**Visit note: crop sprayer for a farm machinery rental firm**

The customer rents machines to growers by the day and wants a battery-powered multirotor crop sprayer that carries 10 litres (10 kg). They would take 150 a year. Hirers are often beginners, and machines come back wet with chemical and get hosed down.

- **Mass:** 14.5 kg dry with batteries. Above 25 kg full, their customers need a heavier permit.
- **Supply:** a pair of the packs they already own, 44.4 V together. Each is 200 x 72 x 55 mm, 1.6 kg, 12 Ah. The rating is 3.3 kW for 0.16 h a charge.
- **Size:** at most 2.3 m across in flight. Packed, it stands upright in a van bay 0.65 m long, 1.0 m wide and 1.5 m high. One person packs it without tools.
- **Failure:** if one rotor stops with a full tank, it must still come down under control.
- **Spraying:** 0.9 to 2.8 litres a minute in all, with drop size adjustable in flight without changing the rate.
- **Ground:** 180 mm clear under everything but the landing gear, because of stubble.
- **Landing:** no damage at 0.5 m/s, full. In a harder landing, something cheap should bend before the frame breaks.
- **Handling:** people will steady it by a nozzle or by the satellite antenna. Both should take 50 N sideways.

They will pay about €7,500 without batteries, so it should leave our shop at €4,500 or less.

We are a small machine shop that builds farm aircraft. We cannot cut or lay up carbon fibre, and there is money for only a handful of simple moulds.

**Design reasoning**

**How many rotors**

I begin with the failed rotor, because it sets the layout. Four rotors inside 2.3 m could have the largest discs and the lowest power, but one failure drops the aircraft. With six turning alternately, the forces balance after a failure only if the rotor opposite gives no thrust at all, which leaves no control that way. Eight works. At 55 N peak each, the seven left can balance roll, pitch and yaw at up to 311 N in total.

The weight to hold is the trouble. Each arm with pod and controller comes to about 0.59 kg, each bell with propeller to 0.24, each nozzle with its guard to 0.34, the packs to 3.2 and the rest to 5.9. That adds up to 16.4 kg, not the 14.5 asked, so 26.4 kg or 259 N full. Eight rotors give 440 N, 1.7 times the weight, and one failure leaves 1.2 times.

The motors stand on a 1,500 mm circle, 574 mm apart. Propellers of 534 mm leave 40 mm between tips and make the aircraft 2,034 mm across.

I estimate that hovering full takes 1.0 N m a rotor at 3,900 rpm. A direct-drive outrunner of 150 rpm a volt gives 0.064 N m an ampere, so 20 A less 1 A of idling is 1.2 N m lasting. The 1.7 N m at peak needs about 28 A. A reducer would add eight gearboxes to keep clean, and the motor doesn't need one. Two sealed 8 x 19 x 6 bearings carry each shaft, and a circlip under the lower one passes the thrust into the motor base.

**Folding eight arms round a tank**

The hinges lie 216.5 mm from the centre and each rotor 533.5 mm beyond its hinge. Neighbouring hinges are only 166 mm apart, so an arm swung sideways hits its neighbour's root while the aircraft is still too wide for the van bay. Folded down, the blades would reach 800 mm below a hinge that stands 544 mm over the floor. So the arms fold upward, 100 degrees, while the aircraft stays on its skids.

The hinge sits 24.5 mm above the arm's axis and a push-button lock pin as far below. The arm's weight then presses the sleeve against the root block, and an unlocked arm doesn't drop. Thrust would fold it up, though, and the pin also enters its lugs while the arm is still raised. So switches must keep the motors from starting until every arm is down and its pin in, but never stop them in flight. This safeguard is still missed: each arm needs one signal that its sleeve is down and another that its pin is in, and the places and leads for both, at a hinge that gets hosed, have to be worked out. Peak thrust gives 55 N x 0.5335 m = 29 N m, or 600 N on the pin at 49 mm, against its 10 kN rating. A threaded collar would also hold, but it fills with dirt and can be left half tight. The same pin holds the arm folded, in a second hole behind the hinge. Power leads run through block and sleeve, with a bow of slack between the plates. Hoses pass outside, across the hinge's axis.

Carbon arms would be lightest, but we can't work carbon. A 30 x 1 mm tube in 7075 sees 55 N x 470 mm / 639 mm³ = 40 MPa where it leaves the sleeve. A 2 mm wall would add 0.94 kg over eight arms for strength I don't need. Sleeve and pod are glued on, with rivets at mid-height, near the neutral axis of thrust bending.

The centre is two routed G10 plates, 3 mm thick and 36 mm apart, with the milled root blocks bolted between them. Eight thin bent walls, bonded in, shut spray out of the power board's room. The plates are cut back between the arms, which leaves the filler open from above.

**Liquid**

The tank hangs in the middle, so the balance stays put as it empties. At 150 a year, a rotational mould suits an 11 litre HDPE tank; blow moulding needs a dearer tool. Its screws go into inserts in blind pockets, so no screw hole reaches the liquid. Neck and outlet are turned from HDPE and spin welded on. The packs sit on top, where they change without touching the tank.

Flat-fan tips are cheaper than spinning cups, but their drops change with pressure and so with flow. A 48 mm cup at 8,000 rpm has a rim speed of 20 m/s, and its speed sets the drops. At 1.6 litres a minute it needs 0.0267 kg/s x (0.024 m)² x 838 rad/s = 0.013 N m, and the motor gives 0.014. A 1.4 mm bore above each cup shares the flow between the sides, at roughly 0.15 bar for 0.4 litres a minute and 2.5 bar for 1.6. The bought diaphragm pump gives 3.2 litres a minute at 3.3 bar. It sits on a leg, below the tank's outlet, so a filled tank primes it.

People will steady the aircraft by a nozzle, and 50 N on a bare cup's rim would put about 350 MPa in the 3 mm motor shaft. So each atomiser's body is turned from acetal in one piece with a 70 mm guard, which reaches 1 mm below the spindle's end. The spray leaves through a 12 mm gap, crossed by three legs that stand in the way of about 12% of it. The guard is open below, where the cup goes in.

**What should bend first**

Each side of the gear is one bent skid loop of 18 x 1.2 mm tube in two 22 x 1.8 mm sockets, which also form the rail. The rail is split in the middle because one piece could not slide over two splayed legs. A leg leans 118 mm between socket and floor, so it yields at about 276 MPa x 250 mm³ / 118 mm = 580 N. The loop should then be the cheap piece that goes, though the rail's bolt holes come close. I leave out a cross tie between the sides, which saves mass but lets the legs spread.

**Making and building it**

The price and the mould money decide most processes. Only four pieces get forming tools: the two hands of blade in glass-filled nylon, 1,200 of each a year, the tank, and a vacuum-formed belly cover. The blades need draft and blunt edges, the cover 7 degrees of draft. Brackets, blocks, pods and motor bases are milled or turned from aluminium bar; a die for 1,200 blocks a year wouldn't earn its cost. The tray, walls and plain lids are laser cut. Motor kits, flight electronics, pump, lock pins and connectors are bought.

The frame is bolted up first, and the power board goes in through the access opening. The avionics deck and cover hang below. Gear and tank are joined on the bench and held by four side bolts, so they come off together. Arms, nozzles and hoses follow, then propellers, tray and packs. A pod's lid lowers on its leads far enough to unplug the controller.

**Against the brief**

- Payload: met, 10 kg in about 11 litres.
- Dry mass: missed, 16.4 kg against 14.5. Full mass is 26.4 kg, over the permit line. This is the main fault, and carbon tubes and plates would win back only part of it. Frame and arms must lose 1.9 kg, plus whatever the pin switches add, and where has to be worked out. That also brings the full mass to 24.5 kg.
- Supply: 44.4 V, met. Two packs hold 533 Wh, which is 0.16 h at 3.3 kW, but run flat. Hovering full takes an estimated 3.7 kW, so the power rating is missed at take-off. At an estimated 2.8 kW average with a fifth in reserve I get nine minutes, half a minute short. Losing the 1.9 kg brings hovering to 3.7 kW x (24.5 / 26.4)^1.5 = 3.3 kW, and the average to about 2.5 kW, or 0.17 h with the same reserve. The power is then right at its limit and the time about 6% over, both on estimates, so neither is shown until tested in flight. If either falls short, more mass must go.
- Width in flight: met, 2,034 mm.
- Van bay: met, 544 x 885 x 1,330 mm with the blades set in line with their arms. The folded blades pass close to each other.
- Packing by one person without tools: to be tested. It means eight pins and sixteen blades to set.
- Rotor failure: to be tested. The 1.2 margin uses peak thrust, so the pilot must land at once.
- Spray rate and drop size: to be tested. Pump and bores cover 0.8 to 3.2 litres a minute on paper. At the low end the 0.3 bar anti-drip valves outweigh the bores, so each side's flow has to be measured, and the valves matched if they differ.
- Ground clearance: met, 203 mm under the pump's screws.
- Hosing down: to be tested. The motors are open for cooling, and the belly cover only keeps spray out. If a hose gets past it, the boards inside need a coating. How the ASA, acetal and bare aluminium stand the growers' chemicals isn't shown, and needs a soak test.
- Landing: to be tested. I estimate that the legs yield at about 1 m/s, full. That the loops bend before the rail or frame breaks isn't shown either: a harder drop must prove it, or the rail needs a thicker wall at its bolt holes.
- 50 N on the antenna: to be tested. Its 7075 mast sees 111 MPa and bears that, but a push off centre could also unscrew the antenna. Its thread needs a lock that bears 50 N x 36 mm = 1.8 N m, which isn't in the model yet.
- 50 N on a nozzle: met, on estimates. At the guard's lower edge it gives 50 N x 277 mm = 14 N m, which puts about 190 MPa in the 7075 lid that carries the nozzle. The guard's acetal legs see up to 30 MPa. Both bear that. A fingertip can still reach the cup. That hazard stays open: the guard must close further, or the cups must be kept from turning while anyone is near. What spray the guard catches has to be tested.
- Cost: not costed, so the €4,500 isn't shown, and parts and labour have to be priced before release. Stock aluminium, G10, bought units and only four forming tools serve it.

At full thrust the aircraft draws about 195 A, above the battery plugs' lasting 180 A but within their one-minute rating. The blades' necks are also highly stressed then, and need a spin test first.

The lighter frame and arms, the pin switches, the antenna's lock and the safeguard against touching a turning cup are not in the model that follows, and nobody may hire one until they are made and proven.

design.py (build123d, millimetres) builds the pieces and their assembly, and ends with product, the parts list, where each made piece names the folder of its shop programs. Its other words: bodies: what moves as one, the first standing still; joins: how the copies of a body hold; joints: a tree, each at 0 in the pose drawn; stops: copies that meet at the end of a range; cables: drawn only; order: each copy with the way it comes from, and how far; show: about six seconds of the product at work; carries: the load of its use; yearly: how many are made in a year; spec: the ratings, loads, sizes and flows of such a product; drives: what moves each axis; tools: tool points with their payload; balances: it walks, flies, swims or balances. Part 1 of 4:

FILE: design.py
"""Eight-rotor 10 litre crop sprayer with folding arms and two spinning-cup atomisers."""

import math

from build123d import *


UP, DOWN = (Align.CENTER, Align.CENTER, Align.MIN), (Align.CENTER, Align.CENTER, Align.MAX)
CLEAR = {3: 3.4, 4: 4.5, 5: 5.5}  # clearance holes
CLOSE = {4: 4.2, 5: 5.2}  # for bolts in shear
PITCH = {3: 0.5, 4: 0.7, 5: 0.8, 6: 1}
LEAD_IN = 0.4
GLUE_GAP = 0.1


def sin(degrees):
    return math.sin(math.radians(degrees))


def cos(degrees):
    return math.cos(math.radians(degrees))


def polar(radius, degrees):
    return radius * cos(degrees), radius * sin(degrees)


def ring_of(radius, count, first=0):
    return [polar(radius, first + 360 * k / count) for k in range(count)]


def corners(x, y):
    return [(x, y), (-x, y), (-x, -y), (x, -y)]


# Layout. The nose points to -x; arm 1 lies along +x and the others follow anticlockwise.
ARMS = 8
ARM_Z = 520
MOTOR_R = 750
NOZZLE_ARMS = (2, 6)

# Centre frame
PLATE_R = 198  # to the end of each lobe
LOBE_W, LOBE_CORNER, SCALLOP_R = 47, 4, 55  # the plates are cut back between the arms, which leaves the filler open from above
PLATE_T = 3
PLATE_GAP = 36
FLOOR_Z, ROOF_Z = ARM_Z - PLATE_GAP / 2, ARM_Z + PLATE_GAP / 2  # the plates' inner faces
UNDER_Z, TOP_Z = FLOOR_Z - PLATE_T, ROOF_Z + PLATE_T
WALL_T, WALL_H, WALL_LAP = 0.76, PLATE_GAP - 0.4, 7  # the side walls that shut the power board in
ACCESS_R, ACCESS_CORNER = 88, 30  # opening over the arm plugs and fuses
ACCESS_LID_R, ACCESS_LID_CORNER, ACCESS_LID_T, ACCESS_SEAL_T, ACCESS_SEAL_SQUEEZED = 98, 20, 0.91, 3, 2
ACCESS_SCREWS, CLINCH_HOLE = ring_of(99, ARMS, 180 / ARMS), 4.2
POST_D, POST_THREAD = 8, 9
TRAY_POSTS = corners(118, 49)
GROMMETS = corners(94, 38)
GROMMET, LEAD_GROMMET, GROMMET_LIP, GROMMET_BARB = (20, 15), (12, 8), 2, 0.7  # hole and bore
LEAD_WAYS, MAST_WAY = corners(75, 103)[1:], (-126, -18)  # where leads leave by the lower plate and the upper one
SERVICE_AT, SERVICE_D, SERVICE_PITCH, SERVICE_L, SERVICE_TAIL = (-51, -124), 10, 0.75, 8, 7  # M8 socket for set-up and logs

# Root block and fold: x from the stop face outward, z from the arm's axis
FOLD_R = 210
FOLD_X, FOLD_Z = 6.5, 24.5  # the hinge lies this far over the arm's axis, and the lock pin as far under it
FOLD_ANGLE = 100  # upward
FOLD_PIN_D, FOLD_PIN_HEAD, FOLD_PIN_HEAD_T = 5, 8, 1.5
FOLD_PIN_PLAY = 0.05
E_CLIP_GROOVE, E_CLIP_D, E_CLIP_T = 4, 9, 0.7  # DIN 6799
BLOCK_L, BLOCK_W = 40, 41
BLOCK_BOLTS = [(x, y) for x in (-34, -19) for y in (-15, 15)]
WINDOW_W, WINDOW_H, WINDOW_CORNER = 22, 27, 6  # cable way
WAY_CHAMFER = 1  # where the leads bend out of block and sleeve
LIGHTENING_X, LIGHTENING_D = -26, 24
NOSE_L, NOSE_W = 12, 29.5  # the block's front, as wide as the lock pin's grip
LUG_R, LUG_CORNER, EAR_L, LUG_L, LUG_BLEND = FOLD_X, 4, 11, 5, 6
TONGUE_W, TONGUE_PLAY = 14, 0.2
SLEEVE_D, SLEEVE_L, SLEEVE_FLOOR, SLEEVE_WAY = 34, 70, 8, 22
FIN_TOP, FIN_FLAT, FIN_CORNER, RIB_L, RIB_END_Z, RIB_BLEND = 41, 14, 3, 30, 20, 4.5
RIVET_D, RIVET_HOLE, RIVET_GRIP, RIVET_EDGE = 3.2, 3.3, 3.2, 15

# Lock pin: through the lower lugs it holds the arm spread; through ears and fin, behind the hinge, it holds the arm folded
LOCK_D, LOCK_HOLE, LOCK_GRIP, LOCK_TIP, STOW_R = 5, 5.03, 30, 6, 11
LOCK_SHOULDER, LOCK_HANDLE, LOCK_BUTTON_D, LOCK_STROKE, LOCK_BALL_D, LOCK_BALL_OUT = (9, 2), (32, 12, 13), 6, 2.5, 1.6, 0.3

# Arm tube and motor pod: from the rotor's axis, z from the arm's axis
TUBE_D, TUBE_WALL = 30, 1
POD_D, POD_WALL, POD_TOP, DECK_T = 70, 2.5, 2, 2.5
LID_T = 1.9
POD_BOTTOM = LID_T - SLEEVE_D / 2
NECK_END, NECK_ROOT, NECK_FLOOR, NECK_BLEND = -85, -36, -39, 4.5
TUBE_L = MOTOR_R + NECK_FLOOR - FOLD_R - SLEEVE_FLOOR
LID_SCREWS, LID_BOSS_D, LID_THREAD = ring_of(30.5, 4, 45), 8, 7
DRAIN_D = 3
POD_WAY_D, POD_WAY_Z = 12, -7
PHASE_X, PHASE_D = 26, 10.5  # way for the motor's leads
POD_BUSH, PHASE_BUSH, BUSH_FLANGE, BUSH_FLANGE_T = (POD_WAY_D, 10.5, 8), (PHASE_D, 9, 6), 1.5, 0.8  # hole, bore and length
ESC_D, ESC_H, ESC_BORE, ESC_PAD_T = 50, 8.5, 8, 0.5
ESC_SCREWS, ESC_THREAD = [(0, 21.5), (0, -21.5)], 5
ESC_FLAT, SUPPLY_SOCKET_Z, SIGNAL_SOCKET_Z, PHASE_SOCKETS = 23, 5.1, 9, [(6, y, 8.6) for y in (-7, -12, -17)]  # from the controller's base
SUPPLY_PLUG, SIGNAL_PLUG, POD_PLUG_NOSE = (10, 5, 6.5), (6, 2.2, 5), 4  # both pass the pod's bush
BULLET_D, BULLET_L, BULLET_SLEEVE = 3.5, 6, (4.6, 9)

# Motor, a 6215 outrunner
MOTOR_D = 69
MOTOR_SCREWS = ring_of(17, 4, 45)  # four M4 on 34
PILOT_D, PILOT_L = 23, 1.5
BASE_PAD_D, BASE_PAD_Z, BASE_SHOULDER_D = 41, 8, 27  # round this pad air comes in under the windings, and water runs off
BEARING_BORE, BEARING_D, BEARING_W = 8, 19, 6  # 698, sealed
BEARING_SHOULDER_D, LOWER_BEARING_Z = 16.5, 4.5
SEAT_PLAY, BEARING_FLOAT = 0.02, 0.2  # the outer rings slip into their seats; the spacer holds the upper one off its shoulder
INNER_SPACER_D, SPACER_COLLAR_D, SPACER_NECK = 11, 16, 2  # between the inner rings; its collar centres it for the shaft
STATOR_D, STATOR_H, STATOR_BORE, STATOR_Z, SLOTS, POLES = 62, 15, 24, 12, 24, 28
STATOR_TOP = STATOR_Z + STATOR_H
COIL_IN, COIL_OUT, COIL_OVER = 21, 29, 3
AIR_GAP, MAGNET_T = 0.3, 1.8
RING_BORE = STATOR_D + 2 * (AIR_GAP + MAGNET_T)
RING_Z, RING_TOP = 6.5, 30.5
BELL_TOP, BELL_RIM_Z, BELL_CROWN_D = 36, 33.5, 40
BELL_SPIGOT_Z, BELL_WEB_Z, BELL_HUB_D, BELL_NOSE_D, BELL_ROOM_D = 28, 31.5, 28, 11, 63
BELL_VENTS, VENT_IN, VENT_OUT, SPOKE_W, VENT_CORNER = 6, 18, 30, 6, 3.5
SHAFT_END_Z, SHAFT_HEAD_D, SHAFT_HEAD_T, PRESS = 2.5, 10, 2.5, 0.02
CIRCLIP_GROOVE, CIRCLIP_SLOT, CIRCLIP_T = 7.6, 0.9, 0.8  # DIN 471

# Propeller, 21 x 7 inch
PROP_R, PROP_PITCH = 267, 178
PROP_SCREWS = ring_of(10.5, 4, 45)  # four M3 on 21
PIVOT_R, PIVOT_D, PIVOT_PLAY = 28, 8, 0.2
CLAMP_T, CLAMP_W, CLAMP_HUB_D, CLAMP_BLEND, BOSS_D = 3.5, 18, 32, 8, 28
ROOT_D, ROOT_H = 17, 9
WAVE_BORE, WAVE_D, WAVE_T, WAVE_H, SHIM_T = 8.2, 14, 0.15, 0.6, 0.2  # the washer is 1.08 high when free
ROOT_Z = CLAMP_T + WAVE_H + 2 * SHIM_T  # the spring lies under the root, so that thrust bears on solid metal
CLAMP_H = ROOT_Z + ROOT_H
UPPER_CLAMP_T = 2.28
BLADE_FOLD = 127
BLADE_STEEPEST, BLADE_CAMBER = 18, 0.045
# from the pivot: station, leading edge, trailing edge, thickness, blunt edge, share of the full twist
BLADE_ROWS = [(5.2, 5.8, 5.8, 6, 3, 0), (10, 7.5, 7.5, 5.5, 3, 0), (18, 8.2, 8.2, 4.8, 2.5, 0), (30, 11, 13, 4.2, 1.6, 0.45), (48, 16, 24, 3.8, 1, 0.9), (72, 20, 30, 3.5, 0.9, 1),
              (102, 20, 31, 3.1, 0.9, 1), (142, 19, 27, 2.6, 0.9, 1), (182, 16, 22, 2.1, 0.9, 1), (212, 12, 17, 1.8, 0.9, 1), (230, 6, 13, 1.5, 0.9, 1), (PROP_R - PIVOT_R, -1, 9, 1.3, 0.9, 1)]
PROP_TURNS = (8, -12, 5, 15, -8, 12, 172, -15)

# Landing gear: each side lies in one leaning plane; x along the rail, y up that plane from the rail
RAIL_Y, RAIL_Z, GEAR_LEAN = 100, 440, 19
RAIL_HALF, LEG_SPLAY = 178, 11  # to the corner where rail and leg would meet
SOCKET_D, SOCKET_WALL, SOCKET_BEND_R, SOCKET_LEG, SOCKET_GAP = 22, 1.8, 45, 95, 1
SKID_D, SKID_WALL, SKID_START, FOOT_R, ARCH_R, ARCH_ANGLE = 18, 1.2, 45, 50, 300, 22
RAIL_PLUG_D, RAIL_PLUG_PRESS = 8, 0.04  # a bush through both walls of the rail, at each tank screw and bracket bolt
LEG_SCREW = 72  # down the leg
GEAR_DROP = (RAIL_Z - SKID_D / 2) / cos(GEAR_LEAN)
LEG_L = (GEAR_DROP - FOOT_R - FOOT_R * sin(LEG_SPLAY)) / cos(LEG_SPLAY)
FOOT_X = RAIL_HALF + LEG_L * sin(LEG_SPLAY) - FOOT_R * cos(LEG_SPLAY)
RISE_L = (FOOT_X - (FOOT_R + ARCH_R) * sin(ARCH_ANGLE)) / cos(ARCH_ANGLE)
FOOT_BEND = (90 + LEG_SPLAY + ARCH_ANGLE, FOOT_R)
SKID_MOVES = [LEG_L - SKID_START, FOOT_BEND, RISE_L, (-2 * ARCH_ANGLE, ARCH_R), RISE_L, FOOT_BEND, LEG_L - SKID_START]  # lengths, and bends to the right
SOCKET_SETBACK = SOCKET_BEND_R * math.tan(math.radians(45 - LEG_SPLAY / 2))
SOCKET_MOVES = [RAIL_HALF - SOCKET_SETBACK - SOCKET_GAP / 2, (90 - LEG_SPLAY, SOCKET_BEND_R), SOCKET_LEG - SOCKET_SETBACK]

# Leg bracket: y outward from the rail, z up from it. Its outer hole takes a bolt of the diagonal root block.
BRACKET_X = (FOLD_R + BLOCK_BOLTS[1][0] - BLOCK_BOLTS[1][1]) * cos(45)
BRACKET_HOLES = (-12, (FOLD_R + BLOCK_BOLTS[1][0] + BLOCK_BOLTS[1][1]) * cos(45) - RAIL_Y)
BRACKET_T, BRACKET_H, BRACKET_IN, BRACKET_OUT, BRACKET_REACH, PRONG = 14, UNDER_Z - RAIL_Z, 19, 15.5, 41, 8
BRACKET_SEAT, BRACKET_SEAT_CORNER, BRACKET_THREAD, BRACKET_EDGE = SOCKET_D + 0.2, 7.5, 11, 14
BRACKET_WINDOW, BRACKET_CORNER = [(-7, 17), (15, 17), (29, 42), (29, 53), (-7, 53)], 4.5
LEG_POSTS = corners(BRACKET_X, RAIL_Y + BRACKET_HOLES[0])

# Tank: height, half length, half width, corner, blend at that crease
TANK_TOP, TANK_PARTING, TANK_WALL = 428, 386, 3
TANK_ROWS = [(266, 54, 36, 20, 25), (285, 91, 78, 34, 40), (327, 148, 132, 56, 40), (376, 175, 170, 68, 20), (TANK_PARTING, 176, 171, 68, 0), (396, 175, 170, 68, 12), (TANK_TOP, 162, 115, 52, 12)]
TANK_SCREWS = corners(60, RAIL_Y)
TANK_INSERT_D, TANK_INSERT_L, TANK_INSERT_FLANGE, TANK_INSERT_THREAD = 10, 11, (16, 1), 9  # melted into blind bosses after moulding, as the mould takes no inserts
DIMPLE_R, DIMPLE_DEPTH, DIMPLE_ALONG = 20, 3, 20  # at the shoulder's corners, down from the top
BEAD_R, BEAD_DEPTH, BEAD_L, BEAD_ALONG = 10, 2.5, 130, 28  # along each side, up from the sump
FILLER_X, FILLER_ALONG = 83, 30  # down the shoulder from the top
FILLER_D, FILLER_PITCH, FILLER_H, FILLER_BORE, FILLER_FLANGE, FILLER_FLANGE_T, FILLER_SPIGOT = 48, 2, 22, 36, 52, 3, 41
FILLER_RELIEF_D, FILLER_THREAD_Z, STRAINER_D, STRAINER_RIM, STRAINER_L = 45, 7.15, 40, 1.5, 45
CAP_D, CAP_Z, CAP_TOP, CAP_DISH_D, CAP_DISH, CAP_FLUTES, CAP_FLUTE_D = 62, 8, 29, 36, 1, 16, 8
CAP_SEAL_D, CAP_SEAL_T, CAP_SEAL_SQUEEZED, CAP_RELIEF_D, CAP_RELIEF_W = 48.8, 2, 1.6, 48.5, 4.15
OUTLET_D, OUTLET_H, OUTLET_SPIGOT, OUTLET_THREAD, OUTLET_PITCH = 24, 6, 16, 9.73, 0.907  # G1/8

# Belly cover and avionics deck
STANDOFF_L, SHORT_STANDOFF_L, STANDOFF_STUD, STANDOFF_THREAD = 30, 10, 8, 8
DECK_L, DECK_W, DECK_CORNER = 256, 116, 12
DECK_Z = UNDER_Z - STANDOFF_L
COVER_L, COVER_W, COVER_CORNER, COVER_DRAFT, COVER_EDGE, COVER_WALL, COVER_FLANGE = 328, 148, 28, 7, 8, 2, 6
COVER_SEAL_T, COVER_SEAL_SQUEEZED = 6, 4  # thick enough to follow the cover between its screws
COVER_DEPTH = UNDER_Z - COVER_SEAL_SQUEEZED - (DECK_Z - PLATE_T - SHORT_STANDOFF_L)  # inside
PAD_L, PAD_W, PAD_T = 40, 22, 3
CONTROLLER, POWER_MODULE, RECEIVER, MODEM = (72, 52, 20), (52, 34, 14), (48, 26, 13), (58, 40, 16)
POWER_MODULE_AT, RECEIVER_AT, MODEM_AT, SPRAY_BOARD_AT = (78, 22), (78, -22), (-80, -30), (-78, 20)

# Boards
SPACER_H = 5
POWER_BOARD_R, POWER_BOARD_T, POWER_BOARD_HOLES = 60, 2, ring_of(56, 4, 22.5)
ARM_SOCKET_R, ARM_SOCKET_PINS, ARM_SOCKET_HOLE = 46, 7.2, 2.7  # XT60PW
ARM_FUSE_R = 39
SPRAY_BOARD, SPRAY_BOARD_T, SPRAY_BOARD_HOLES = (74, 50), 1.6, corners(32.5, 20.5)
BOARD_HOLE, BOARD_CORNER = 3.2, 3
BATTERY_PADS, LEAD_HOLE = [(20, 13), (20, -13)], 5  # plus and minus, 8 AWG
BRANCH_SOCKETS = {"avionics": (7, 30), "spray": (-7, 30)}
SPRAY_SOCKETS = {"supply": (-5, 20), "pump": (-17, 20), "atomiser 1": (-30, 9), "atomiser 2": (-30, -9), "control": (24, -12)}
SOCKET_PITCH, SOCKET_H = 2.5, 7  # JST XH

# Battery, tray and antenna
PACK, PACK_X = (200, 72, 55), -8
TRAY_T, TRAY_BEND_R, TRAY_LIP_H, TRAY_LIP_W, TRAY_EAR_R = 2.66, 2.8, 18, 56, 8
TRAY_Z = TOP_Z + SPACER_H
TRAY_W, TRAY_L = 2 * PACK[1] + 2, PACK[0] + 1
TRAY_WINDOWS, TRAY_WINDOW = [(x, y) for x in (-72, 0, 72) for y in (-37, 37)], (40, 44)
MAT_T = 2
PACK_Z = TRAY_Z + TRAY_T + MAT_T
STRAP_X, STRAP_W, STRAP_T, BUCKLE_Z = (30, -46), 25, 1.2, 18
INLETS = [(126, -15), (126, 15)]
INLET_L, INLET_W, INLET_SCREW_X, CONTACT = 34, 17, 23, 8.5  # QS10 panel socket; minus is the contact at its cut corners
MAIN_RUN = ARM_Z + 4.5  # height of the main leads
CURRENT_SENSOR, CURRENT_SENSOR_BORE, CURRENT_SENSOR_X = (9, 20, 20), 9, 93
MAST_X, MAST_H, MAST_D, MAST_FOOT_D, MAST_FOOT_H, MAST_SEAT_D, MAST_STUD = -146, 64, 6, 15, 30, 15, 8
PUCK_D, PUCK_H = 72, 13

# Nozzle: z from the arm's axis
STEM_D, STEM_WALL = 16, 3
NOZZLE_BOSS_D, NOZZLE_THREAD, NOZZLE_PITCH, NOZZLE_THREAD_L, NOZZLE_WAY = 26, 20, 1.5, 11, 12
STEM_SOCKET_D, STEM_SOCKET_TOP, STEM_SOCKET_L, STEM_SEAT = 28, -39, 47, 28
FERRULE_D, FERRULE_TOP, FERRULE_FLANGE_T, FERRULE_SEAT = 22, -164, 2, 20
STEM_TOP = STEM_SOCKET_TOP - STEM_SOCKET_L + STEM_SEAT
STEM_L = STEM_TOP - FERRULE_TOP + FERRULE_SEAT
SET_SCREW_EDGE, STEM_DIMPLE_D, STEM_DIMPLE = 10, 3.1, 1  # each set screw sits in a dimple of the stem
BODY_TOP, BODY_D, BODY_FOOT_D, BODY_L, BODY_FLARE = -190, 30, 37, 71, (32, 56)
BODY_THREAD, BODY_PITCH, BODY_THREAD_L = 26, 1, 8
GUARD_D, GUARD_T, GUARD_ROOF, GUARD_END, GUARD_GAP, GUARD_LEGS, GUARD_LEG_W, GUARD_CORNER = 70, 3, 68, 103, 12, 3, 5, 3  # round the cup; roof and end are measured down from the body's top
CAN_D, CAN_L, CAN_DEPTH, CAN_BOSS_D, CAN_SHAFT_D, CAN_SHAFT_L, CAN_SCREW_R = 24, 42, 54, 8, 3, 12, 8.5  # the atomiser's motor
SPINDLE_D, SPINDLE_WAY, SPINDLE_GAP, SPINDLE_SCREW = 9, 11, 2.5, 5
SPINDLE_FLATS, SPINDLE_FLATS_H, CUP_KEY_L, CUP_KEY_H, CUP_KEY_CORNER = 7, 3, 10, 2, 1.7  # the flats drive the cup, and the cup holds the spindle while its nut is turned
FEED_R, INLET_DEPTH, INLET_FLAT = 11, 63, 17
FEED_D = 1.4  # the metering bore that shares the flow between the cups: 0.15 bar at 0.4 l/min, 2.5 bar at 1.6
CUP_TOP, CUP_RIM_D, CUP_RIM_T, CUP_D, CUP_FOOT_D, CUP_H = -263, 48, 2, 40, 19, 23
CUP_WALL, CUP_FLOOR, CUP_TEETH, CUP_TOOTH_D, CUP_STUD = 2, 3, 36, 1.6, 9
SPINDLE_TOP = BODY_TOP - CAN_DEPTH - SPINDLE_GAP
SPINDLE_L = SPINDLE_TOP - (CUP_TOP - CUP_H + CUP_FLOOR)

# Pump, hoses and what is clipped to the legs
HOSE_D, BRANCH_D = 8, 6
PORT_D, PORT_GRIP = 13, 13  # push-in ports for the hose
CLIP_W, CLIP_BAND, CLIP_LINER, CLIP_EDGE = 12, 0.8, 1.5, 7.5
CLIP_WALL, CLIP_LEG_T = CLIP_BAND + CLIP_LINER, 2 * CLIP_BAND + 0.1
PUMP_CLIPS, METER_CLIP, WHIP_CLIP = ((190, 1), (218, -1)), 112, 112  # down the leg; the pump's clips face opposite ways
SHELF_T, SHELF_BEND_R, SHELF_W, SHELF_L, SHELF_LEAF, SHELF_X, SHELF_Z = 1.9, 2, 58, 118, 57, -221, 210
PUMP_FEET, PUMP_Y, PUMP_AXIS_H, PUMP_HEAD, PUMP_HEAD_L, PUMP_MOTOR_D, PUMP_MOTOR_L = corners(24, 16), 70, 24, 42, 34, 38, 50
WHIP_L, WHIP_SWING = 90, 17
AERIAL_L, AERIAL_D, AERIAL_REACH, AERIAL_LUG_T, AERIAL_TURN = 55, 7, 14, 1.5, 60  # the receiver's two aerials, under the nose and tail arms' roots
RADAR, RADAR_X = (38, 38, 14), 330  # under the far arm
TEE_AT = (-20, 126)
TIES_X = (420, 540, 650)


def half_section(points):
    """A turned piece's outline as (radius, height) points."""
    with BuildSketch(Plane.XZ) as section:
        with BuildLine():
            Polyline(*points, close=True)
        make_face()
    return section.sketch


def outline(points, plane=Plane.XY):
    with BuildSketch(plane) as shape:
        with BuildLine():
            Polyline(*points, close=True)
        make_face()
    return shape.sketch


def octagon(apothem, corner):
    with BuildSketch() as shape:
        RegularPolygon(apothem, ARMS, major_radius=False, rotation=180 / ARMS)
        fillet(shape.vertices(), corner)
    return shape.sketch


def on_leg(distance, side=1):
    """A point on a leg's centre line, in the gear's plane."""
    return side * (RAIL_HALF + distance * sin(LEG_SPLAY)), -distance * cos(LEG_SPLAY)


def bent_line(start, heading, moves):
    with BuildLine() as path:
        point = Vector(start)
        for move in moves:
            if isinstance(move, tuple):
                point = JernArc(point, polar(1, heading), move[1], -move[0]) @ 1
                heading -= move[0]
            else:
                point = PolarLine(point, move, heading) @ 1
    return path.wire()


ROOT_BOLTS = [((FOLD_R + x) * cos(a) - y * sin(a), (FOLD_R + x) * sin(a) + y * cos(a)) for a in range(0, 360, 360 // ARMS) for x, y in BLOCK_BOLTS]
INLET_SCREWS = [(x + side * INLET_SCREW_X, y) for x, y in INLETS for side in (-1, 1)]
SPRAY_BOARD_SCREWS = [(SPRAY_BOARD_AT[0] + x, SPRAY_BOARD_AT[1] + y) for x, y in SPRAY_BOARD_HOLES]


# ---------------------------------------------------------------- centre frame

def frame_holes():
    with BuildSketch() as holes:
        with Locations(*ROOT_BOLTS):
            Circle(CLOSE[4] / 2)
        with Locations(*TRAY_POSTS, *LEG_POSTS):
            Circle(CLEAR[4] / 2)
    return holes.sketch


def plate_star():
    with BuildSketch() as star:
        with PolarLocations(0, ARMS):
            Rectangle(PLATE_R, LOBE_W, align=(Align.MIN, Align.CENTER))
        fillet(star.vertices().sort_by_distance((0, 0))[:ARMS], SCALLOP_R)
        fillet(star.vertices().sort_by_distance((0, 0))[-2 * ARMS:], LOBE_CORNER)
    return star.sketch


def make_upper_plate():
    with BuildPart() as plate:
        extrude(plate_star(), PLATE_T)
        extrude(octagon(ACCESS_R, ACCESS_CORNER), PLATE_T, mode=Mode.SUBTRACT)
        with BuildSketch():
            add(frame_holes())
            with Locations((MAST_X, 0)):
                Circle(CLEAR[4] / 2)
            with Locations(*INLET_SCREWS):
                Circle(CLEAR[3] / 2)
            with Locations(*INLETS):
                RectangleRounded(INLET_L + 0.6, INLET_W + 0.6, 2)
            with Locations(*ACCESS_SCREWS):
                Circle(CLINCH_HOLE / 2)
            with Locations(MAST_WAY):
                Circle(LEAD_GROMMET[0] / 2)
            with Locations(SERVICE_AT):
                Circle((SERVICE_D + 0.2) / 2)
        extrude(amount=PLATE_T, mode=Mode.SUBTRACT)
    return plate.part


def make_lower_plate():
    star, land = plate_star(), COVER_FLANGE + COVER_WALL
    with BuildPart() as plate:
        with BuildSketch() as plan:  # the star, and the land for the belly cover's seal
            add(star)
            pad = RectangleRounded(COVER_L + 2 * land, COVER_W + 2 * land, COVER_CORNER)
            fillet(plan.vertices().filter_by(lambda v: all(edge.distance_to(v) < 0.01 for edge in (star.wire(), pad.wire()))), LOBE_CORNER)
        extrude(amount=PLATE_T)
        with BuildSketch():
            add(frame_holes())
            with Locations(*POWER_BOARD_HOLES, TEE_AT):
                Circle(CLEAR[3] / 2)
            with Locations(*GROMMETS):
                Circle(GROMMET[0] / 2)
            with Locations(*LEAD_WAYS):
                Circle(LEAD_GROMMET[0] / 2)
        extrude(amount=PLATE_T, mode=Mode.SUBTRACT)
    return plate.part


WALL_R, WALL_BEND = SCALLOP_R + (LOBE_W - BLOCK_W) / 2, 180 - 360 / ARMS
WALL_START = (WALL_R + BLOCK_W / 2) / math.tan(math.pi / ARMS)  # where a wall leaves the block's side


def make_side_wall():
    """Its flat ends lie on two neighbouring root blocks; y is its height."""
    middle = bent_line((-WALL_LAP, WALL_T / 2), 0, [WALL_LAP, (-WALL_BEND, WALL_R - WALL_T / 2), WALL_LAP])
    with BuildPart() as wall:
        with BuildSketch(Plane.XZ):
            trace(middle, WALL_T)
        extrude(amount=WALL_H, dir=(0, 1, 0))
    return wall.part


def make_access_lid():
    with BuildPart() as lid:
        extrude(octagon(ACCESS_LID_R, ACCESS_LID_CORNER), ACCESS_LID_T)
        with Locations(*ACCESS_SCREWS):
            Cylinder(CLEAR[3] / 2, ACCESS_LID_T, align=UP, mode=Mode.SUBTRACT)
    return lid.part


def make_access_seal():
    with BuildPart() as seal:
        extrude(octagon(ACCESS_LID_R, ACCESS_LID_CORNER), ACCESS_SEAL_T)
        extrude(octagon(ACCESS_R, ACCESS_CORNER), ACCESS_SEAL_T, mode=Mode.SUBTRACT)
        with Locations(*ACCESS_SCREWS):
            Cylinder(CLEAR[3] / 2, ACCESS_SEAL_T, align=UP, mode=Mode.SUBTRACT)
    return seal.part


POST_SECTION = [(CLEAR[4] / 2, 0), (POST_D / 2 - LEAD_IN, 0), (POST_D / 2, LEAD_IN), (POST_D / 2, PLATE_GAP - LEAD_IN), (POST_D / 2 - LEAD_IN, PLATE_GAP), (CLEAR[4] / 2, PLATE_GAP)]


def make_post():
    with BuildPart() as post:
        revolve(half_section(POST_SECTION), Axis.Z)
    return post.part


def make_tray_post():
    """Tapped at both ends, so that tray and deck each come off alone."""
    core = (4 - PITCH[4]) / 2
    with BuildPart() as post:
        revolve(half_section([(core, 0), *POST_SECTION[1:-1], (core, PLATE_GAP)]), Axis.Z)
        with Locations((0, 0, 0), (0, 0, PLATE_GAP)):
            Cylinder(4 / 2, 2 * POST_THREAD, mode=Mode.SUBTRACT)
    return post.part


def folded_point(x, z):
    """Where a point of the folded sleeve, measured from the hinge, lies when the arm is spread."""
    return FOLD_X + x * cos(FOLD_ANGLE) + z * sin(FOLD_ANGLE), FOLD_Z - x * sin(FOLD_ANGLE) + z * cos(FOLD_ANGLE)


HINGE, SPREAD_LOCK, STOW_LOCK, FIN_LOCK = (FOLD_X, FOLD_Z), (FOLD_X, -FOLD_Z), (FOLD_X - STOW_R, FOLD_Z), folded_point(-STOW_R, 0)
LUG_END = FOLD_Z + LUG_R


def make_root_block():
    with BuildPart() as block:
        with Locations((-NOSE_L, 0, 0)):
            Box(BLOCK_L - NOSE_L, BLOCK_W, PLATE_GAP, align=(Align.MAX, Align.CENTER, Align.CENTER))
        with BuildSketch(Plane.XZ) as nose:  # with the ears over it and the lugs under it
            Rectangle(NOSE_L, PLATE_GAP, align=(Align.MAX, Align.CENTER))
            for place, back in ((HINGE, EAR_L), (SPREAD_LOCK, LUG_L)):
                with Locations(place):
                    Circle(LUG_R)
                    Rectangle(FOLD_X + back, 2 * LUG_R, align=(Align.MAX, Align.CENTER))
            for corner, radius in (((-EAR_L, LUG_END), LUG_CORNER), ((-LUG_L, -LUG_END), LUG_CORNER), ((-LUG_L, -PLATE_GAP / 2), LUG_BLEND)):
                fillet(nose.vertices().sort_by_distance(corner)[0], radius)
        extrude(amount=NOSE_W / 2, both=True)
        with Locations((-EAR_L, 0, FOLD_Z), (0, 0, -FOLD_Z)):  # forks for the sleeve's fin and keel
            Box(BLOCK_L, TONGUE_W + TONGUE_PLAY, 2 * LUG_R, align=(Align.MIN, Align.CENTER, Align.CENTER), mode=Mode.SUBTRACT)
        with BuildSketch(Plane.YZ):
            RectangleRounded(WINDOW_W, WINDOW_H, WINDOW_CORNER)
        extrude(amount=-BLOCK_L, mode=Mode.SUBTRACT)
        chamfer(block.faces().filter_by(Plane.YZ).sort_by_distance((0, 0, 0))[0].inner_wires()[0].edges(), WAY_CHAMFER)
        with Locations((LIGHTENING_X, 0)):
            Cylinder(LIGHTENING_D / 2, PLATE_GAP, mode=Mode.SUBTRACT)
        with Locations(*BLOCK_BOLTS):
            Cylinder(CLOSE[4] / 2, PLATE_GAP, mode=Mode.SUBTRACT)
        with BuildSketch(Plane.XZ):
            with Locations(HINGE):
                Circle(FOLD_PIN_D / 2)
            with Locations(SPREAD_LOCK, STOW_LOCK):
                Circle(LOCK_HOLE / 2)
        extrude(amount=BLOCK_W, both=True, mode=Mode.SUBTRACT)
    return block.part


HEEL_Z = FOLD_Z + LUG_R * math.tan(math.radians(FOLD_ANGLE - 90) / 2)  # from here up, the fin's back lands on the block when the arm is folded
FIN = [(0, HEEL_Z), ((FIN_TOP - HEEL_Z) * math.tan(math.radians(FOLD_ANGLE - 90)), FIN_TOP), (FIN_FLAT, FIN_TOP), (RIB_L, RIB_END_Z)]
KEEL = [(RIB_L, -RIB_END_Z), (FIN_FLAT, -LUG_END), (0, -LUG_END)]


def make_arm_sleeve():
    with BuildPart() as sleeve:
        with BuildSketch(Plane.YZ) as ribbed:
            Circle(SLEEVE_D / 2)
            Rectangle(TONGUE_W, 2 * FIN_TOP)
            fillet(ribbed.vertices().filter_by(lambda v: 0 < abs(v.Y) < SLEEVE_D / 2 and abs(abs(v.X) - TONGUE_W / 2) < 0.01), RIB_BLEND)
        extrude(amount=RIB_L)
        with BuildSketch(Plane.XZ) as side:
            Polygon(*(FIN + KEEL)[::-1], align=None)
            fillet(side.vertices().filter_by(lambda v: abs(v.Y) > HEEL_Z + 1), FIN_CORNER)
        extrude(amount=SLEEVE_D, both=True, mode=Mode.INTERSECT)
        with BuildSketch(Plane.YZ):
            Circle(SLEEVE_D / 2)
        extrude(amount=SLEEVE_L)
        with BuildSketch(Plane.YZ.offset(SLEEVE_FLOOR)):
            Circle((TUBE_D + GLUE_GAP) / 2)
        extrude(amount=SLEEVE_L, mode=Mode.SUBTRACT)
        chamfer(sleeve.faces().sort_by(Axis.X)[-1].inner_wires()[0].edges(), LEAD_IN)
        with BuildSketch(Plane.YZ):
            Circle(SLEEVE_WAY / 2)
        extrude(amount=SLEEVE_L, mode=Mode.SUBTRACT)
        chamfer(sleeve.faces().sort_by(Axis.X)[0].inner_wires()[0].edges(), WAY_CHAMFER)
        with BuildSketch(Plane.XZ):
            with Locations(HINGE):
                Circle(FOLD_PIN_D / 2)
            with Locations(SPREAD_LOCK, FIN_LOCK):
                Circle(LOCK_HOLE / 2)
            with Locations((SLEEVE_L - RIVET_EDGE, 0)):
                Circle(RIVET_HOLE / 2)
        extrude(amount=SLEEVE_D, both=True, mode=Mode.SUBTRACT)
    return sleeve.part


PIN_R, PIN_GRIP = (FOLD_PIN_D - FOLD_PIN_PLAY) / 2, NOSE_W + 0.2
PIN_GROOVE_W, PIN_L = 0.8, PIN_GRIP + 3
FOLD_PIN_SECTION = [(0, -FOLD_PIN_HEAD_T), (FOLD_PIN_HEAD / 2, -FOLD_PIN_HEAD_T), (FOLD_PIN_HEAD / 2, 0), (PIN_R, 0), (PIN_R, PIN_L - LEAD_IN), (PIN_R - LEAD_IN, PIN_L), (0, PIN_L)]


def make_fold_pin():
    with BuildPart() as pin:
        revolve(half_section(FOLD_PIN_SECTION), Axis.Z)
        with BuildSketch(Plane.XY.offset(PIN_GRIP)):
            Circle(FOLD_PIN_D)
            Circle(E_CLIP_GROOVE / 2, mode=Mode.SUBTRACT)
        extrude(amount=PIN_GROOVE_W, mode=Mode.SUBTRACT)
    return pin.part


# ---------------------------------------------------------------- arm, pod and motor

TUBE_RIVETS = (SLEEVE_L - SLEEVE_FLOOR - RIVET_EDGE, TUBE_L - (NECK_FLOOR - NECK_END) + RIVET_EDGE)


def make_arm_tube():
    with BuildPart() as tube:
        with BuildSketch(Plane.YZ):
            Circle(TUBE_D / 2)
            Circle(TUBE_D / 2 - TUBE_WALL, mode=Mode.SUBTRACT)
        extrude(amount=TUBE_L)
        with BuildSketch(Plane.XZ):
            with Locations(*[(x, 0) for x in TUBE_RIVETS]):
                Circle(RIVET_HOLE / 2)
        extrude(amount=TUBE_D, both=True, mode=Mode.SUBTRACT)
    return tube.part


def pod_room():
    with BuildSketch(Plane.XY.offset(POD_BOTTOM)) as room:
        Circle(POD_D / 2 - POD_WALL)
        with Locations(*LID_SCREWS):
            Circle(LID_BOSS_D / 2, mode=Mode.SUBTRACT)
        fillet(room.vertices().filter_by(lambda v: abs(v.Y) > 1), NECK_BLEND)
    return room.sketch


def make_motor_pod():
    with BuildPart() as pod:
        with BuildSketch(Plane.XY.offset(POD_BOTTOM)) as plan:
            Circle(POD_D / 2)
            Rectangle(-NECK_ROOT, SLEEVE_D, align=(Align.MAX, Align.CENTER))
            fillet(plan.vertices().filter_by(lambda v: NECK_ROOT + 1 < v.X < 0), NECK_BLEND)
        extrude(amount=POD_TOP - POD_BOTTOM)
        with BuildSketch(Plane.YZ.offset(NECK_END)):
            Circle(SLEEVE_D / 2)
        extrude(amount=NECK_ROOT - NECK_END)
        with BuildSketch(Plane.YZ.offset(NECK_END)):
            Circle((TUBE_D + GLUE_GAP) / 2)
        extrude(amount=NECK_FLOOR - NECK_END, mode=Mode.SUBTRACT)
        chamfer(pod.faces().sort_by(Axis.X)[0].inner_wires()[0].edges(), LEAD_IN)
        extrude(pod_room(), POD_TOP - DECK_T - POD_BOTTOM, mode=Mode.SUBTRACT)
        with BuildSketch(Plane.YZ.offset(NECK_FLOOR)):
            with Locations((0, POD_WAY_Z)):
                Circle(POD_WAY_D / 2)
        extrude(amount=POD_WAY_D, mode=Mode.SUBTRACT)
        with BuildSketch(Plane.XY.offset(POD_TOP)):
            Circle((PILOT_D + GLUE_GAP) / 2)
            with Locations(*MOTOR_SCREWS):
                Circle(CLEAR[4] / 2)
            with Locations((PHASE_X, 0)):
                Circle(PHASE_D / 2)
        extrude(amount=-DECK_T, mode=Mode.SUBTRACT)
        with Locations(*[(x, y, POD_BOTTOM) for x, y in LID_SCREWS]):
            Cylinder(3 / 2, LID_THREAD + 1, align=UP, mode=Mode.SUBTRACT)
            Cylinder((3 - PITCH[3]) / 2, LID_THREAD + 3, align=UP, mode=Mode.SUBTRACT)
        with BuildSketch(Plane.XZ):
            with Locations((NECK_END + RIVET_EDGE, 0)):
                Circle(RIVET_HOLE / 2)
        extrude(amount=SLEEVE_D, both=True, mode=Mode.SUBTRACT)
    return pod.part


DRAIN_AT = (29, 0)


def make_pod_lid():
    with BuildPart() as lid:
        with BuildSketch():
            Circle(POD_D / 2)
            with Locations(*LID_SCREWS, *ESC_SCREWS):
                Circle(CLEAR[3] / 2, mode=Mode.SUBTRACT)
            with Locations(DRAIN_AT):
                Circle(DRAIN_D / 2, mode=Mode.SUBTRACT)
        extrude(amount=LID_T)
    return lid.part


def make_thermal_pad():
    with BuildPart() as pad:
        with BuildSketch():
            Circle(ESC_D / 2)
            Circle(NOZZLE_WAY / 2, mode=Mode.SUBTRACT)
            with Locations(*ESC_SCREWS):
                Circle(CLEAR[3] / 2, mode=Mode.SUBTRACT)
        extrude(amount=ESC_PAD_T)
    return pad.part


BASE_OUTSIDE = [(PILOT_D / 2 - LEAD_IN, POD_TOP - PILOT_L), (PILOT_D / 2, POD_TOP - PILOT_L + LEAD_IN), (PILOT_D / 2, POD_TOP), (BASE_PAD_D / 2, POD_TOP), (BASE_PAD_D / 2, BASE_PAD_Z), (BASE_SHOULDER_D / 2, BASE_PAD_Z),
                (BASE_SHOULDER_D / 2, STATOR_Z), ((STATOR_BORE - 0.04) / 2, STATOR_Z), ((STATOR_BORE - 0.04) / 2, STATOR_TOP - LEAD_IN), (STATOR_BORE / 2 - LEAD_IN, STATOR_TOP)]
SEAT_R, UPPER_SEAT_FLOOR = (BEARING_D + SEAT_PLAY) / 2, STATOR_TOP - BEARING_W - BEARING_FLOAT
BASE_INSIDE = [(SEAT_R + LEAD_IN, STATOR_TOP), (SEAT_R, STATOR_TOP - LEAD_IN), (SEAT_R, UPPER_SEAT_FLOOR), (BEARING_SHOULDER_D / 2, UPPER_SEAT_FLOOR),
               (BEARING_SHOULDER_D / 2, LOWER_BEARING_Z + BEARING_W), (SEAT_R, LOWER_BEARING_Z + BEARING_W), (SEAT_R, POD_TOP - PILOT_L + LEAD_IN), (SEAT_R + LEAD_IN, POD_TOP - PILOT_L)]


def make_motor_base():
    with BuildPart() as base:
        revolve(half_section(BASE_OUTSIDE + BASE_INSIDE), Axis.Z)
        with Locations(*MOTOR_SCREWS):
            Cylinder(4 / 2, BASE_PAD_Z, align=UP, mode=Mode.SUBTRACT)
    return base.part


INNER_SPACER_L, INNER_SPACER_BORE = STATOR_TOP - LOWER_BEARING_Z - 2 * BEARING_W, BEARING_BORE + 0.1


def make_bearing_spacer():
    """It takes the force past the balls while the shaft is pressed in."""
    with BuildPart() as spacer:
        Cylinder(INNER_SPACER_D / 2, INNER_SPACER_L, align=UP)
        with Locations((0, 0, SPACER_NECK)):
            Cylinder(SPACER_COLLAR_D / 2, SPACER_NECK, align=UP)
        Cylinder(INNER_SPACER_BORE / 2, INNER_SPACER_L, align=UP, mode=Mode.SUBTRACT)
    return spacer.part


BELL_BORE = BEARING_BORE - PRESS
BELL_OUTSIDE = [(BELL_NOSE_D / 2, STATOR_TOP), (BELL_NOSE_D / 2, BELL_SPIGOT_Z), ((RING_BORE - 0.04) / 2 - LEAD_IN, BELL_SPIGOT_Z), ((RING_BORE - 0.04) / 2, BELL_SPIGOT_Z + LEAD_IN), ((RING_BORE - 0.04) / 2, RING_TOP),
                (MOTOR_D / 2, RING_TOP), (MOTOR_D / 2, BELL_RIM_Z - 1), (MOTOR_D / 2 - 1, BELL_RIM_Z), (BELL_CROWN_D / 2, BELL_TOP)]


def bell_vents():
    with BuildSketch() as vents:
        Circle(VENT_OUT)
        Circle(VENT_IN, mode=Mode.SUBTRACT)
        with PolarLocations(VENT_OUT, BELL_VENTS):
            Rectangle(2 * VENT_OUT, SPOKE_W, mode=Mode.SUBTRACT)
        fillet(vents.vertices(), VENT_CORNER)
    return vents.sketch


def make_bell():
    with BuildPart() as bell:
        revolve(half_section([(BELL_BORE / 2, STATOR_TOP), *BELL_OUTSIDE, (BELL_BORE / 2 + LEAD_IN, BELL_TOP), (BELL_BORE / 2, BELL_TOP - LEAD_IN)]), Axis.Z)
        with BuildSketch():  # room for the windings
            Circle(BELL_ROOM_D / 2)
            Circle(BELL_HUB_D / 2, mode=Mode.SUBTRACT)
        extrude(amount=BELL_WEB_Z, mode=Mode.SUBTRACT)
        extrude(bell_vents(), BELL_TOP, mode=Mode.SUBTRACT)
        with Locations(*PROP_SCREWS):
            Cylinder(3 / 2, BELL_TOP, align=UP, mode=Mode.SUBTRACT)
    return bell.part


GROOVE_Z = LOWER_BEARING_Z - CIRCLIP_SLOT
SHAFT_SECTION = [(0, SHAFT_END_Z), (BEARING_BORE / 2 - LEAD_IN, SHAFT_END_Z), (BEARING_BORE / 2, SHAFT_END_Z + LEAD_IN), (BEARING_BORE / 2, BELL_TOP), (SHAFT_HEAD_D / 2, BELL_TOP),
                 (SHAFT_HEAD_D / 2, BELL_TOP + SHAFT_HEAD_T - LEAD_IN), (SHAFT_HEAD_D / 2 - LEAD_IN, BELL_TOP + SHAFT_HEAD_T), (0, BELL_TOP + SHAFT_HEAD_T)]


def make_motor_shaft():
    with BuildPart() as shaft:
        revolve(half_section(SHAFT_SECTION), Axis.Z)
        with BuildSketch(Plane.XY.offset(GROOVE_Z)):
            Circle(BEARING_BORE)
            Circle(CIRCLIP_GROOVE / 2, mode=Mode.SUBTRACT)
        extrude(amount=CIRCLIP_SLOT, mode=Mode.SUBTRACT)
    return shaft.part


# ---------------------------------------------------------------- propeller

PIVOTS = [(PIVOT_R, 0), (-PIVOT_R, 0)]
PILOT_HOLE = SHAFT_HEAD_D + 0.1


def clamp_plan():
    with BuildSketch() as plan:
        SlotCenterToCenter(2 * PIVOT_R, CLAMP_W)
        Circle(CLAMP_HUB_D / 2)
        fillet(plan.vertices().filter_by(lambda v: abs(v.X) < CLAMP_HUB_D / 2), CLAMP_BLEND)
        Circle(PILOT_HOLE / 2, mode=Mode.SUBTRACT)
    return plan.sketch


def make_lower_clamp():
    with BuildPart() as clamp:
        extrude(clamp_plan(), CLAMP_T)
        Cylinder(BOSS_D / 2, CLAMP_H, align=UP)
        with Locations(*PIVOTS):
            Cylinder(PIVOT_D / 2, CLAMP_H, align=UP)
            Cylinder(4 / 2, CLAMP_H, align=UP, mode=Mode.SUBTRACT)
        Cylinder(PILOT_HOLE / 2, CLAMP_H, align=UP, mode=Mode.SUBTRACT)
        with Locations(*PROP_SCREWS):
            Cylinder(CLEAR[3] / 2, CLAMP_H, align=UP, mode=Mode.SUBTRACT)
    return clamp.part


def make_upper_clamp():
    with BuildPart() as clamp:
        extrude(clamp_plan(), UPPER_CLAMP_T)
        with Locations(*PIVOTS):
            Cylinder(CLEAR[4] / 2, UPPER_CLAMP_T, align=UP, mode=Mode.SUBTRACT)
        with Locations(*PROP_SCREWS):
            Cylinder(CLEAR[3] / 2, UPPER_CLAMP_T, align=UP, mode=Mode.SUBTRACT)
    return clamp.part


def blade_line(row, hand, share, rise=0.0):
    """A point at a share of the chord from the leading edge: on the cambered middle line, plus rise. hand is 1 for a blade that turns anticlockwise."""
    station, lead, trail, _, _, twist = row
    slope = twist * min(PROP_PITCH / (2 * math.pi * (station + PIVOT_R)), math.tan(math.radians(BLADE_STEEPEST)))
    y = lead - share * (lead + trail)
    camber = twist * 4 * BLADE_CAMBER * (lead + trail) * share * (1 - share)
    return Vector(station, hand * y, y * slope + camber + rise)


def blade_section(row, hand):
    thickness, blunt = row[3:5]
    fullness = [(0, 0), (0.05, 0.55), (0.15, 0.87), (0.32, 1), (0.55, 0.83), (0.8, 0.42), (1, 0)]
    back, face = ([blade_line(row, hand, share, side * (blunt + full * (thickness - blunt)) / 2) for share, full in fullness] for side in (1, -1))
    steps = [share for share, _ in fullness]
    return Wire([Edge.make_spline(back, parameters=steps), Edge.make_line(back[-1], face[-1]), Edge.make_spline(face, parameters=steps), Edge.make_line(face[0], back[0])])


ROOT_DRAFT = 0.08
ROOT_SECTION = [((PIVOT_D + PIVOT_PLAY) / 2, -ROOT_H / 2), (ROOT_D / 2 - ROOT_DRAFT, -ROOT_H / 2), (ROOT_D / 2, 0), (ROOT_D / 2 - ROOT_DRAFT, ROOT_H / 2), ((PIVOT_D + PIVOT_PLAY) / 2, ROOT_H / 2)]


def make_blade(hand):
    with BuildPart() as blade:
        add(Solid.make_loft([blade_section(row, hand) for row in BLADE_ROWS]))
        revolve(half_section(ROOT_SECTION), Axis.Z)
    return blade.part


def make_anticlockwise_blade():
    return make_blade(1)


def make_clockwise_blade():
    return make_blade(-1)


# ---------------------------------------------------------------- landing gear

LEG_HEADING = LEG_SPLAY - 90
PLUMB, LEVEL = (0, cos(GEAR_LEAN), -sin(GEAR_LEAN)), (0, -sin(GEAR_LEAN), -cos(GEAR_LEAN))  # upward and outward, as the gear's plane sees them


def socket_holes(side):
    """Place, direction and size of the holes for the two rail plugs and the skid's screw."""
    return [((side * TANK_SCREWS[0][0], 0, 0), PLUMB, RAIL_PLUG_D), ((side * BRACKET_X, 0, 0), LEVEL, RAIL_PLUG_D), ((*on_leg(LEG_SCREW, side), 0), (0, 0, 1), CLOSE[4])]


def make_right_leg_socket():
    path = bent_line((SOCKET_GAP / 2, 0), 0, SOCKET_MOVES)
    with BuildPart() as socket:
        with BuildSketch(Plane.YZ.offset(SOCKET_GAP / 2)):
            Circle(SOCKET_D / 2)
            Circle(SOCKET_D / 2 - SOCKET_WALL, mode=Mode.SUBTRACT)
        sweep(path=path)
        for place, way, d in socket_holes(1):
            with Locations(Plane(place, z_dir=way)):
                Cylinder(d / 2, 2 * SOCKET_D, mode=Mode.SUBTRACT)
    return socket.part


def make_left_leg_socket():
    with BuildPart() as socket:
        add(make_right_leg_socket())
        mirror(about=Plane.YZ, mode=Mode.REPLACE)
    return socket.part


RAIL_PLUG_R = (RAIL_PLUG_D + RAIL_PLUG_PRESS) / 2
RAIL_PLUG_END = [(RAIL_PLUG_R - LEAD_IN, SOCKET_D / 2), (RAIL_PLUG_R, SOCKET_D / 2 - LEAD_IN)]


def make_rail_plug():
    with BuildPart() as plug:
        revolve(half_section([(CLOSE[5] / 2, 0), (CLOSE[5] / 2, SOCKET_D / 2), *RAIL_PLUG_END, (RAIL_PLUG_R, 0)]), Axis.Z)
        mirror(about=Plane.XY)
    return plug.part


def make_skid_loop():
    path = bent_line(on_leg(SKID_START), LEG_HEADING, SKID_MOVES)
    with BuildPart() as skid:
        with BuildSketch(Plane(on_leg(SKID_START), x_dir=(0, 0, 1), z_dir=polar(1, LEG_HEADING))):
            Circle(SKID_D / 2)
            Circle(SKID_D / 2 - SKID_WALL, mode=Mode.SUBTRACT)
        sweep(path=path)
        with Locations(on_leg(LEG_SCREW, 1), on_leg(LEG_SCREW, -1)):
            Cylinder(CLOSE[4] / 2, 2 * SKID_D, mode=Mode.SUBTRACT)
    return skid.part

def make_leg_bracket():
    with BuildPart() as bracket:
        with BuildSketch(Plane.YZ) as side:
            Polygon((-BRACKET_IN, -PRONG), (BRACKET_OUT, -PRONG), (BRACKET_OUT, PRONG), (BRACKET_REACH, BRACKET_H - BRACKET_EDGE), (BRACKET_REACH, BRACKET_H), (-BRACKET_IN, BRACKET_H), align=None)
            fillet(side.vertices().filter_by(lambda v: 0 < v.Y < BRACKET_H), 10)
            fillet(side.vertices().group_by(Axis.Y)[0], 2)
            RectangleRounded(BRACKET_SEAT, BRACKET_SEAT, BRACKET_SEAT_CORNER, mode=Mode.SUBTRACT)
            Rectangle(BRACKET_SEAT, 2 * PRONG, align=(Align.CENTER, Align.MAX), mode=Mode.SUBTRACT)
        extrude(amount=BRACKET_T / 2, both=True)
        with BuildSketch(Plane.YZ) as window:
            Polygon(*BRACKET_WINDOW, align=None)
            fillet(window.vertices(), BRACKET_CORNER)
        extrude(amount=BRACKET_T / 2, both=True, mode=Mode.SUBTRACT)
        with Locations(*[(0, y, BRACKET_H) for y in BRACKET_HOLES]):
            Cylinder(4 / 2, BRACKET_THREAD, align=DOWN, mode=Mode.SUBTRACT)
            Cylinder((4 - PITCH[4]) / 2, BRACKET_THREAD + 2, align=DOWN, mode=Mode.SUBTRACT)
        with Locations(Plane.XZ):  # the cross bolt passes the outer prong and screws into the inner one
            Cylinder(CLOSE[5] / 2, BRACKET_IN, align=DOWN, mode=Mode.SUBTRACT)
            Cylinder(5 / 2, BRACKET_IN, align=UP, mode=Mode.SUBTRACT)
    return bracket.part


# ---------------------------------------------------------------- tank

def facet(first, second, column):
    """Length and slope of the tank's wall between two rows: column 1 at its end, 2 at its side."""
    run, rise = second[column] - first[column], second[0] - first[0]
    return math.hypot(run, rise), math.degrees(math.atan2(rise, run))


SHOULDER_SLOPE = 180 - facet(*TANK_ROWS[-2:], 2)[1]
FILLER_PLACE = Pos(FILLER_X, -TANK_ROWS[-1][2], TANK_TOP) * Rot(SHOULDER_SLOPE, 0, 0) * Pos(0, -FILLER_ALONG, 0)
SUMP_L, SUMP_SLOPE = facet(*TANK_ROWS[:2], 1)
OUTLET_PLACE = Pos(-TANK_ROWS[0][1], 0, TANK_ROWS[0][0]) * Rot(0, 180 + SUMP_SLOPE, 0) * Pos(SUMP_L / 2, 0, 0)
BEAD_PLACE = Pos(0, TANK_ROWS[1][2], TANK_ROWS[1][0]) * Rot(facet(*TANK_ROWS[1:3], 2)[1], 0, 0) * Pos(0, BEAD_ALONG, BEAD_DEPTH - BEAD_R) * Rot(0, 90, 0)
CORNER_LINE = [Vector(length - corner + corner * cos(45), width - corner + corner * sin(45), z) for z, length, width, corner, _ in TANK_ROWS[:-3:-1]]  # down the shoulder's corner
CORNER_FALL = (CORNER_LINE[1] - CORNER_LINE[0]).normalized()
DIMPLE_CENTRE = CORNER_LINE[0] + CORNER_FALL * DIMPLE_ALONG + CORNER_FALL.cross(Vector(-1, 1, 0)).normalized() * (DIMPLE_R - DIMPLE_DEPTH)


def inset_rows(wall):
    """The tank's rows, moved in by the wall along each crease's bisector."""
    rows = []
    for k, (z, length, width, corner, blend) in enumerate(TANK_ROWS):
        below = [facet(TANK_ROWS[k - 1], TANK_ROWS[k], column)[1] if k else 0 for column in (1, 2)]
        above = [facet(TANK_ROWS[k], TANK_ROWS[k + 1], column)[1] if k < len(TANK_ROWS) - 1 else 180 for column in (1, 2)]
        middle, reach = [(a + b) / 2 for a, b in zip(below, above)], [wall / cos((b - a) / 2) for a, b in zip(below, above)]
        lift = sum(r * cos(m) for r, m in zip(reach, middle)) / 2
        dx, dy = ((r - lift * cos(m)) / sin(m) for r, m in zip(reach, middle))
        rows.append((z + lift, length - dx, width - dy, corner - (dx + dy) / 2, max(blend - wall, 0)))
    return rows


def tank_body(wall=0):
    """The outside, or with the wall's thickness the room within."""
    rows = inset_rows(wall) if wall else TANK_ROWS
    with BuildPart() as body:
        for z, length, width, corner, _ in rows:
            with BuildSketch(Plane.XY.offset(z)):
                RectangleRounded(2 * length, 2 * width, corner)
        loft(ruled=True)
        for z, *_, blend in rows:
            if blend:
                fillet(body.edges().filter_by(lambda e: all(abs(v.Z - z) < 0.01 for v in e.vertices())), blend)
        with Locations(*corners(DIMPLE_CENTRE.X, DIMPLE_CENTRE.Y)), Locations((0, 0, DIMPLE_CENTRE.Z)):
            Sphere(DIMPLE_R + wall, mode=Mode.SUBTRACT)
        with Locations(BEAD_PLACE, Rot(0, 0, 180) * BEAD_PLACE):
            Cylinder(BEAD_R + wall, BEAD_L - 2 * BEAD_R, mode=Mode.SUBTRACT)
            with Locations((0, 0, BEAD_L / 2 - BEAD_R), (0, 0, BEAD_R - BEAD_L / 2)):
                Sphere(BEAD_R + wall, mode=Mode.SUBTRACT)
        with Locations(*[(x, y, TANK_TOP) for x, y in TANK_SCREWS]):  # blind pockets, so that no screw hole reaches the liquid
            Cylinder(TANK_INSERT_D / 2 + wall, TANK_INSERT_L + wall, align=DOWN, mode=Mode.SUBTRACT)
        if wall:
            fillet(body.edges().filter_by(lambda e: abs(e.center().Z - (TANK_TOP - TANK_INSERT_L - wall)) < 0.01 and e.is_closed), wall)
    return body.part


def make_tank():
    with BuildPart() as tank:
        add(tank_body())
        add(tank_body(TANK_WALL), mode=Mode.SUBTRACT)
        with Locations(FILLER_PLACE):
            Cylinder(FILLER_SPIGOT / 2, 4 * TANK_WALL, mode=Mode.SUBTRACT)
        with Locations(OUTLET_PLACE):
            Cylinder(OUTLET_SPIGOT / 2, 4 * TANK_WALL, mode=Mode.SUBTRACT)
    return tank.part


FILLER_OUTSIDE = [(FILLER_SPIGOT / 2, -TANK_WALL), (FILLER_SPIGOT / 2, 0), (FILLER_FLANGE / 2, 0), (FILLER_FLANGE / 2, FILLER_FLANGE_T), (FILLER_D / 2, FILLER_FLANGE_T), (FILLER_D / 2, FILLER_H - 1), (FILLER_D / 2 - 1, FILLER_H)]
FILLER_INSIDE = [(STRAINER_D / 2 + 0.1, FILLER_H), (STRAINER_D / 2 + 0.1, FILLER_H - STRAINER_RIM), (FILLER_BORE / 2, FILLER_H - STRAINER_RIM), (FILLER_BORE / 2, -TANK_WALL)]


def make_filler_neck():
    with BuildPart() as neck:
        revolve(half_section(FILLER_OUTSIDE + FILLER_INSIDE), Axis.Z)
        with BuildSketch(Plane.XY.offset(FILLER_FLANGE_T)):  # thread relief
            Circle(FILLER_D)
            Circle(FILLER_RELIEF_D / 2, mode=Mode.SUBTRACT)
        extrude(amount=FILLER_THREAD_Z - FILLER_FLANGE_T, mode=Mode.SUBTRACT)
    return neck.part


CAP_FLOOR = FILLER_H + CAP_SEAL_SQUEEZED
CAP_OUTSIDE = [(CAP_D / 2 - 1, CAP_Z), (CAP_D / 2, CAP_Z + 1), (CAP_D / 2, CAP_TOP - 2), (CAP_D / 2 - 2, CAP_TOP)]
CAP_FLUTE_PLACES = ring_of(CAP_D / 2 + CAP_FLUTE_D / 2 - 1.2, CAP_FLUTES)


def make_filler_cap():
    with BuildPart() as cap:
        revolve(half_section([(0, CAP_Z), *CAP_OUTSIDE, (0, CAP_TOP)]), Axis.Z)
        Cylinder(FILLER_D / 2, CAP_FLOOR, align=UP, mode=Mode.SUBTRACT)
        with Locations((0, 0, CAP_FLOOR)):
            Cylinder(CAP_RELIEF_D / 2, CAP_RELIEF_W, align=DOWN, mode=Mode.SUBTRACT)
        with Locations((0, 0, CAP_TOP)):
            Cylinder(CAP_DISH_D / 2, CAP_DISH, align=DOWN, mode=Mode.SUBTRACT)
        Cylinder(5 / 2, CAP_TOP, align=UP, mode=Mode.SUBTRACT)  # for the vent
        with Locations(*CAP_FLUTE_PLACES):
            Cylinder(CAP_FLUTE_D / 2, CAP_TOP, align=UP, mode=Mode.SUBTRACT)
    return cap.part


def make_cap_seal():
    with BuildPart() as seal:
        with BuildSketch():
            Circle(CAP_SEAL_D / 2)
            Circle(FILLER_BORE / 2, mode=Mode.SUBTRACT)
        extrude(amount=CAP_SEAL_T)
    return seal.part


OUTLET_OUTSIDE = [(OUTLET_SPIGOT / 2, -TANK_WALL), (OUTLET_SPIGOT / 2, 0), (OUTLET_D / 2, 0), (OUTLET_D / 2, OUTLET_H - 1), (OUTLET_D / 2 - 1, OUTLET_H)]


def make_outlet_boss():
    with BuildPart() as boss:
        revolve(half_section([(OUTLET_THREAD / 2, -TANK_WALL), *OUTLET_OUTSIDE, (OUTLET_THREAD / 2, OUTLET_H)]), Axis.Z)
    return boss.part
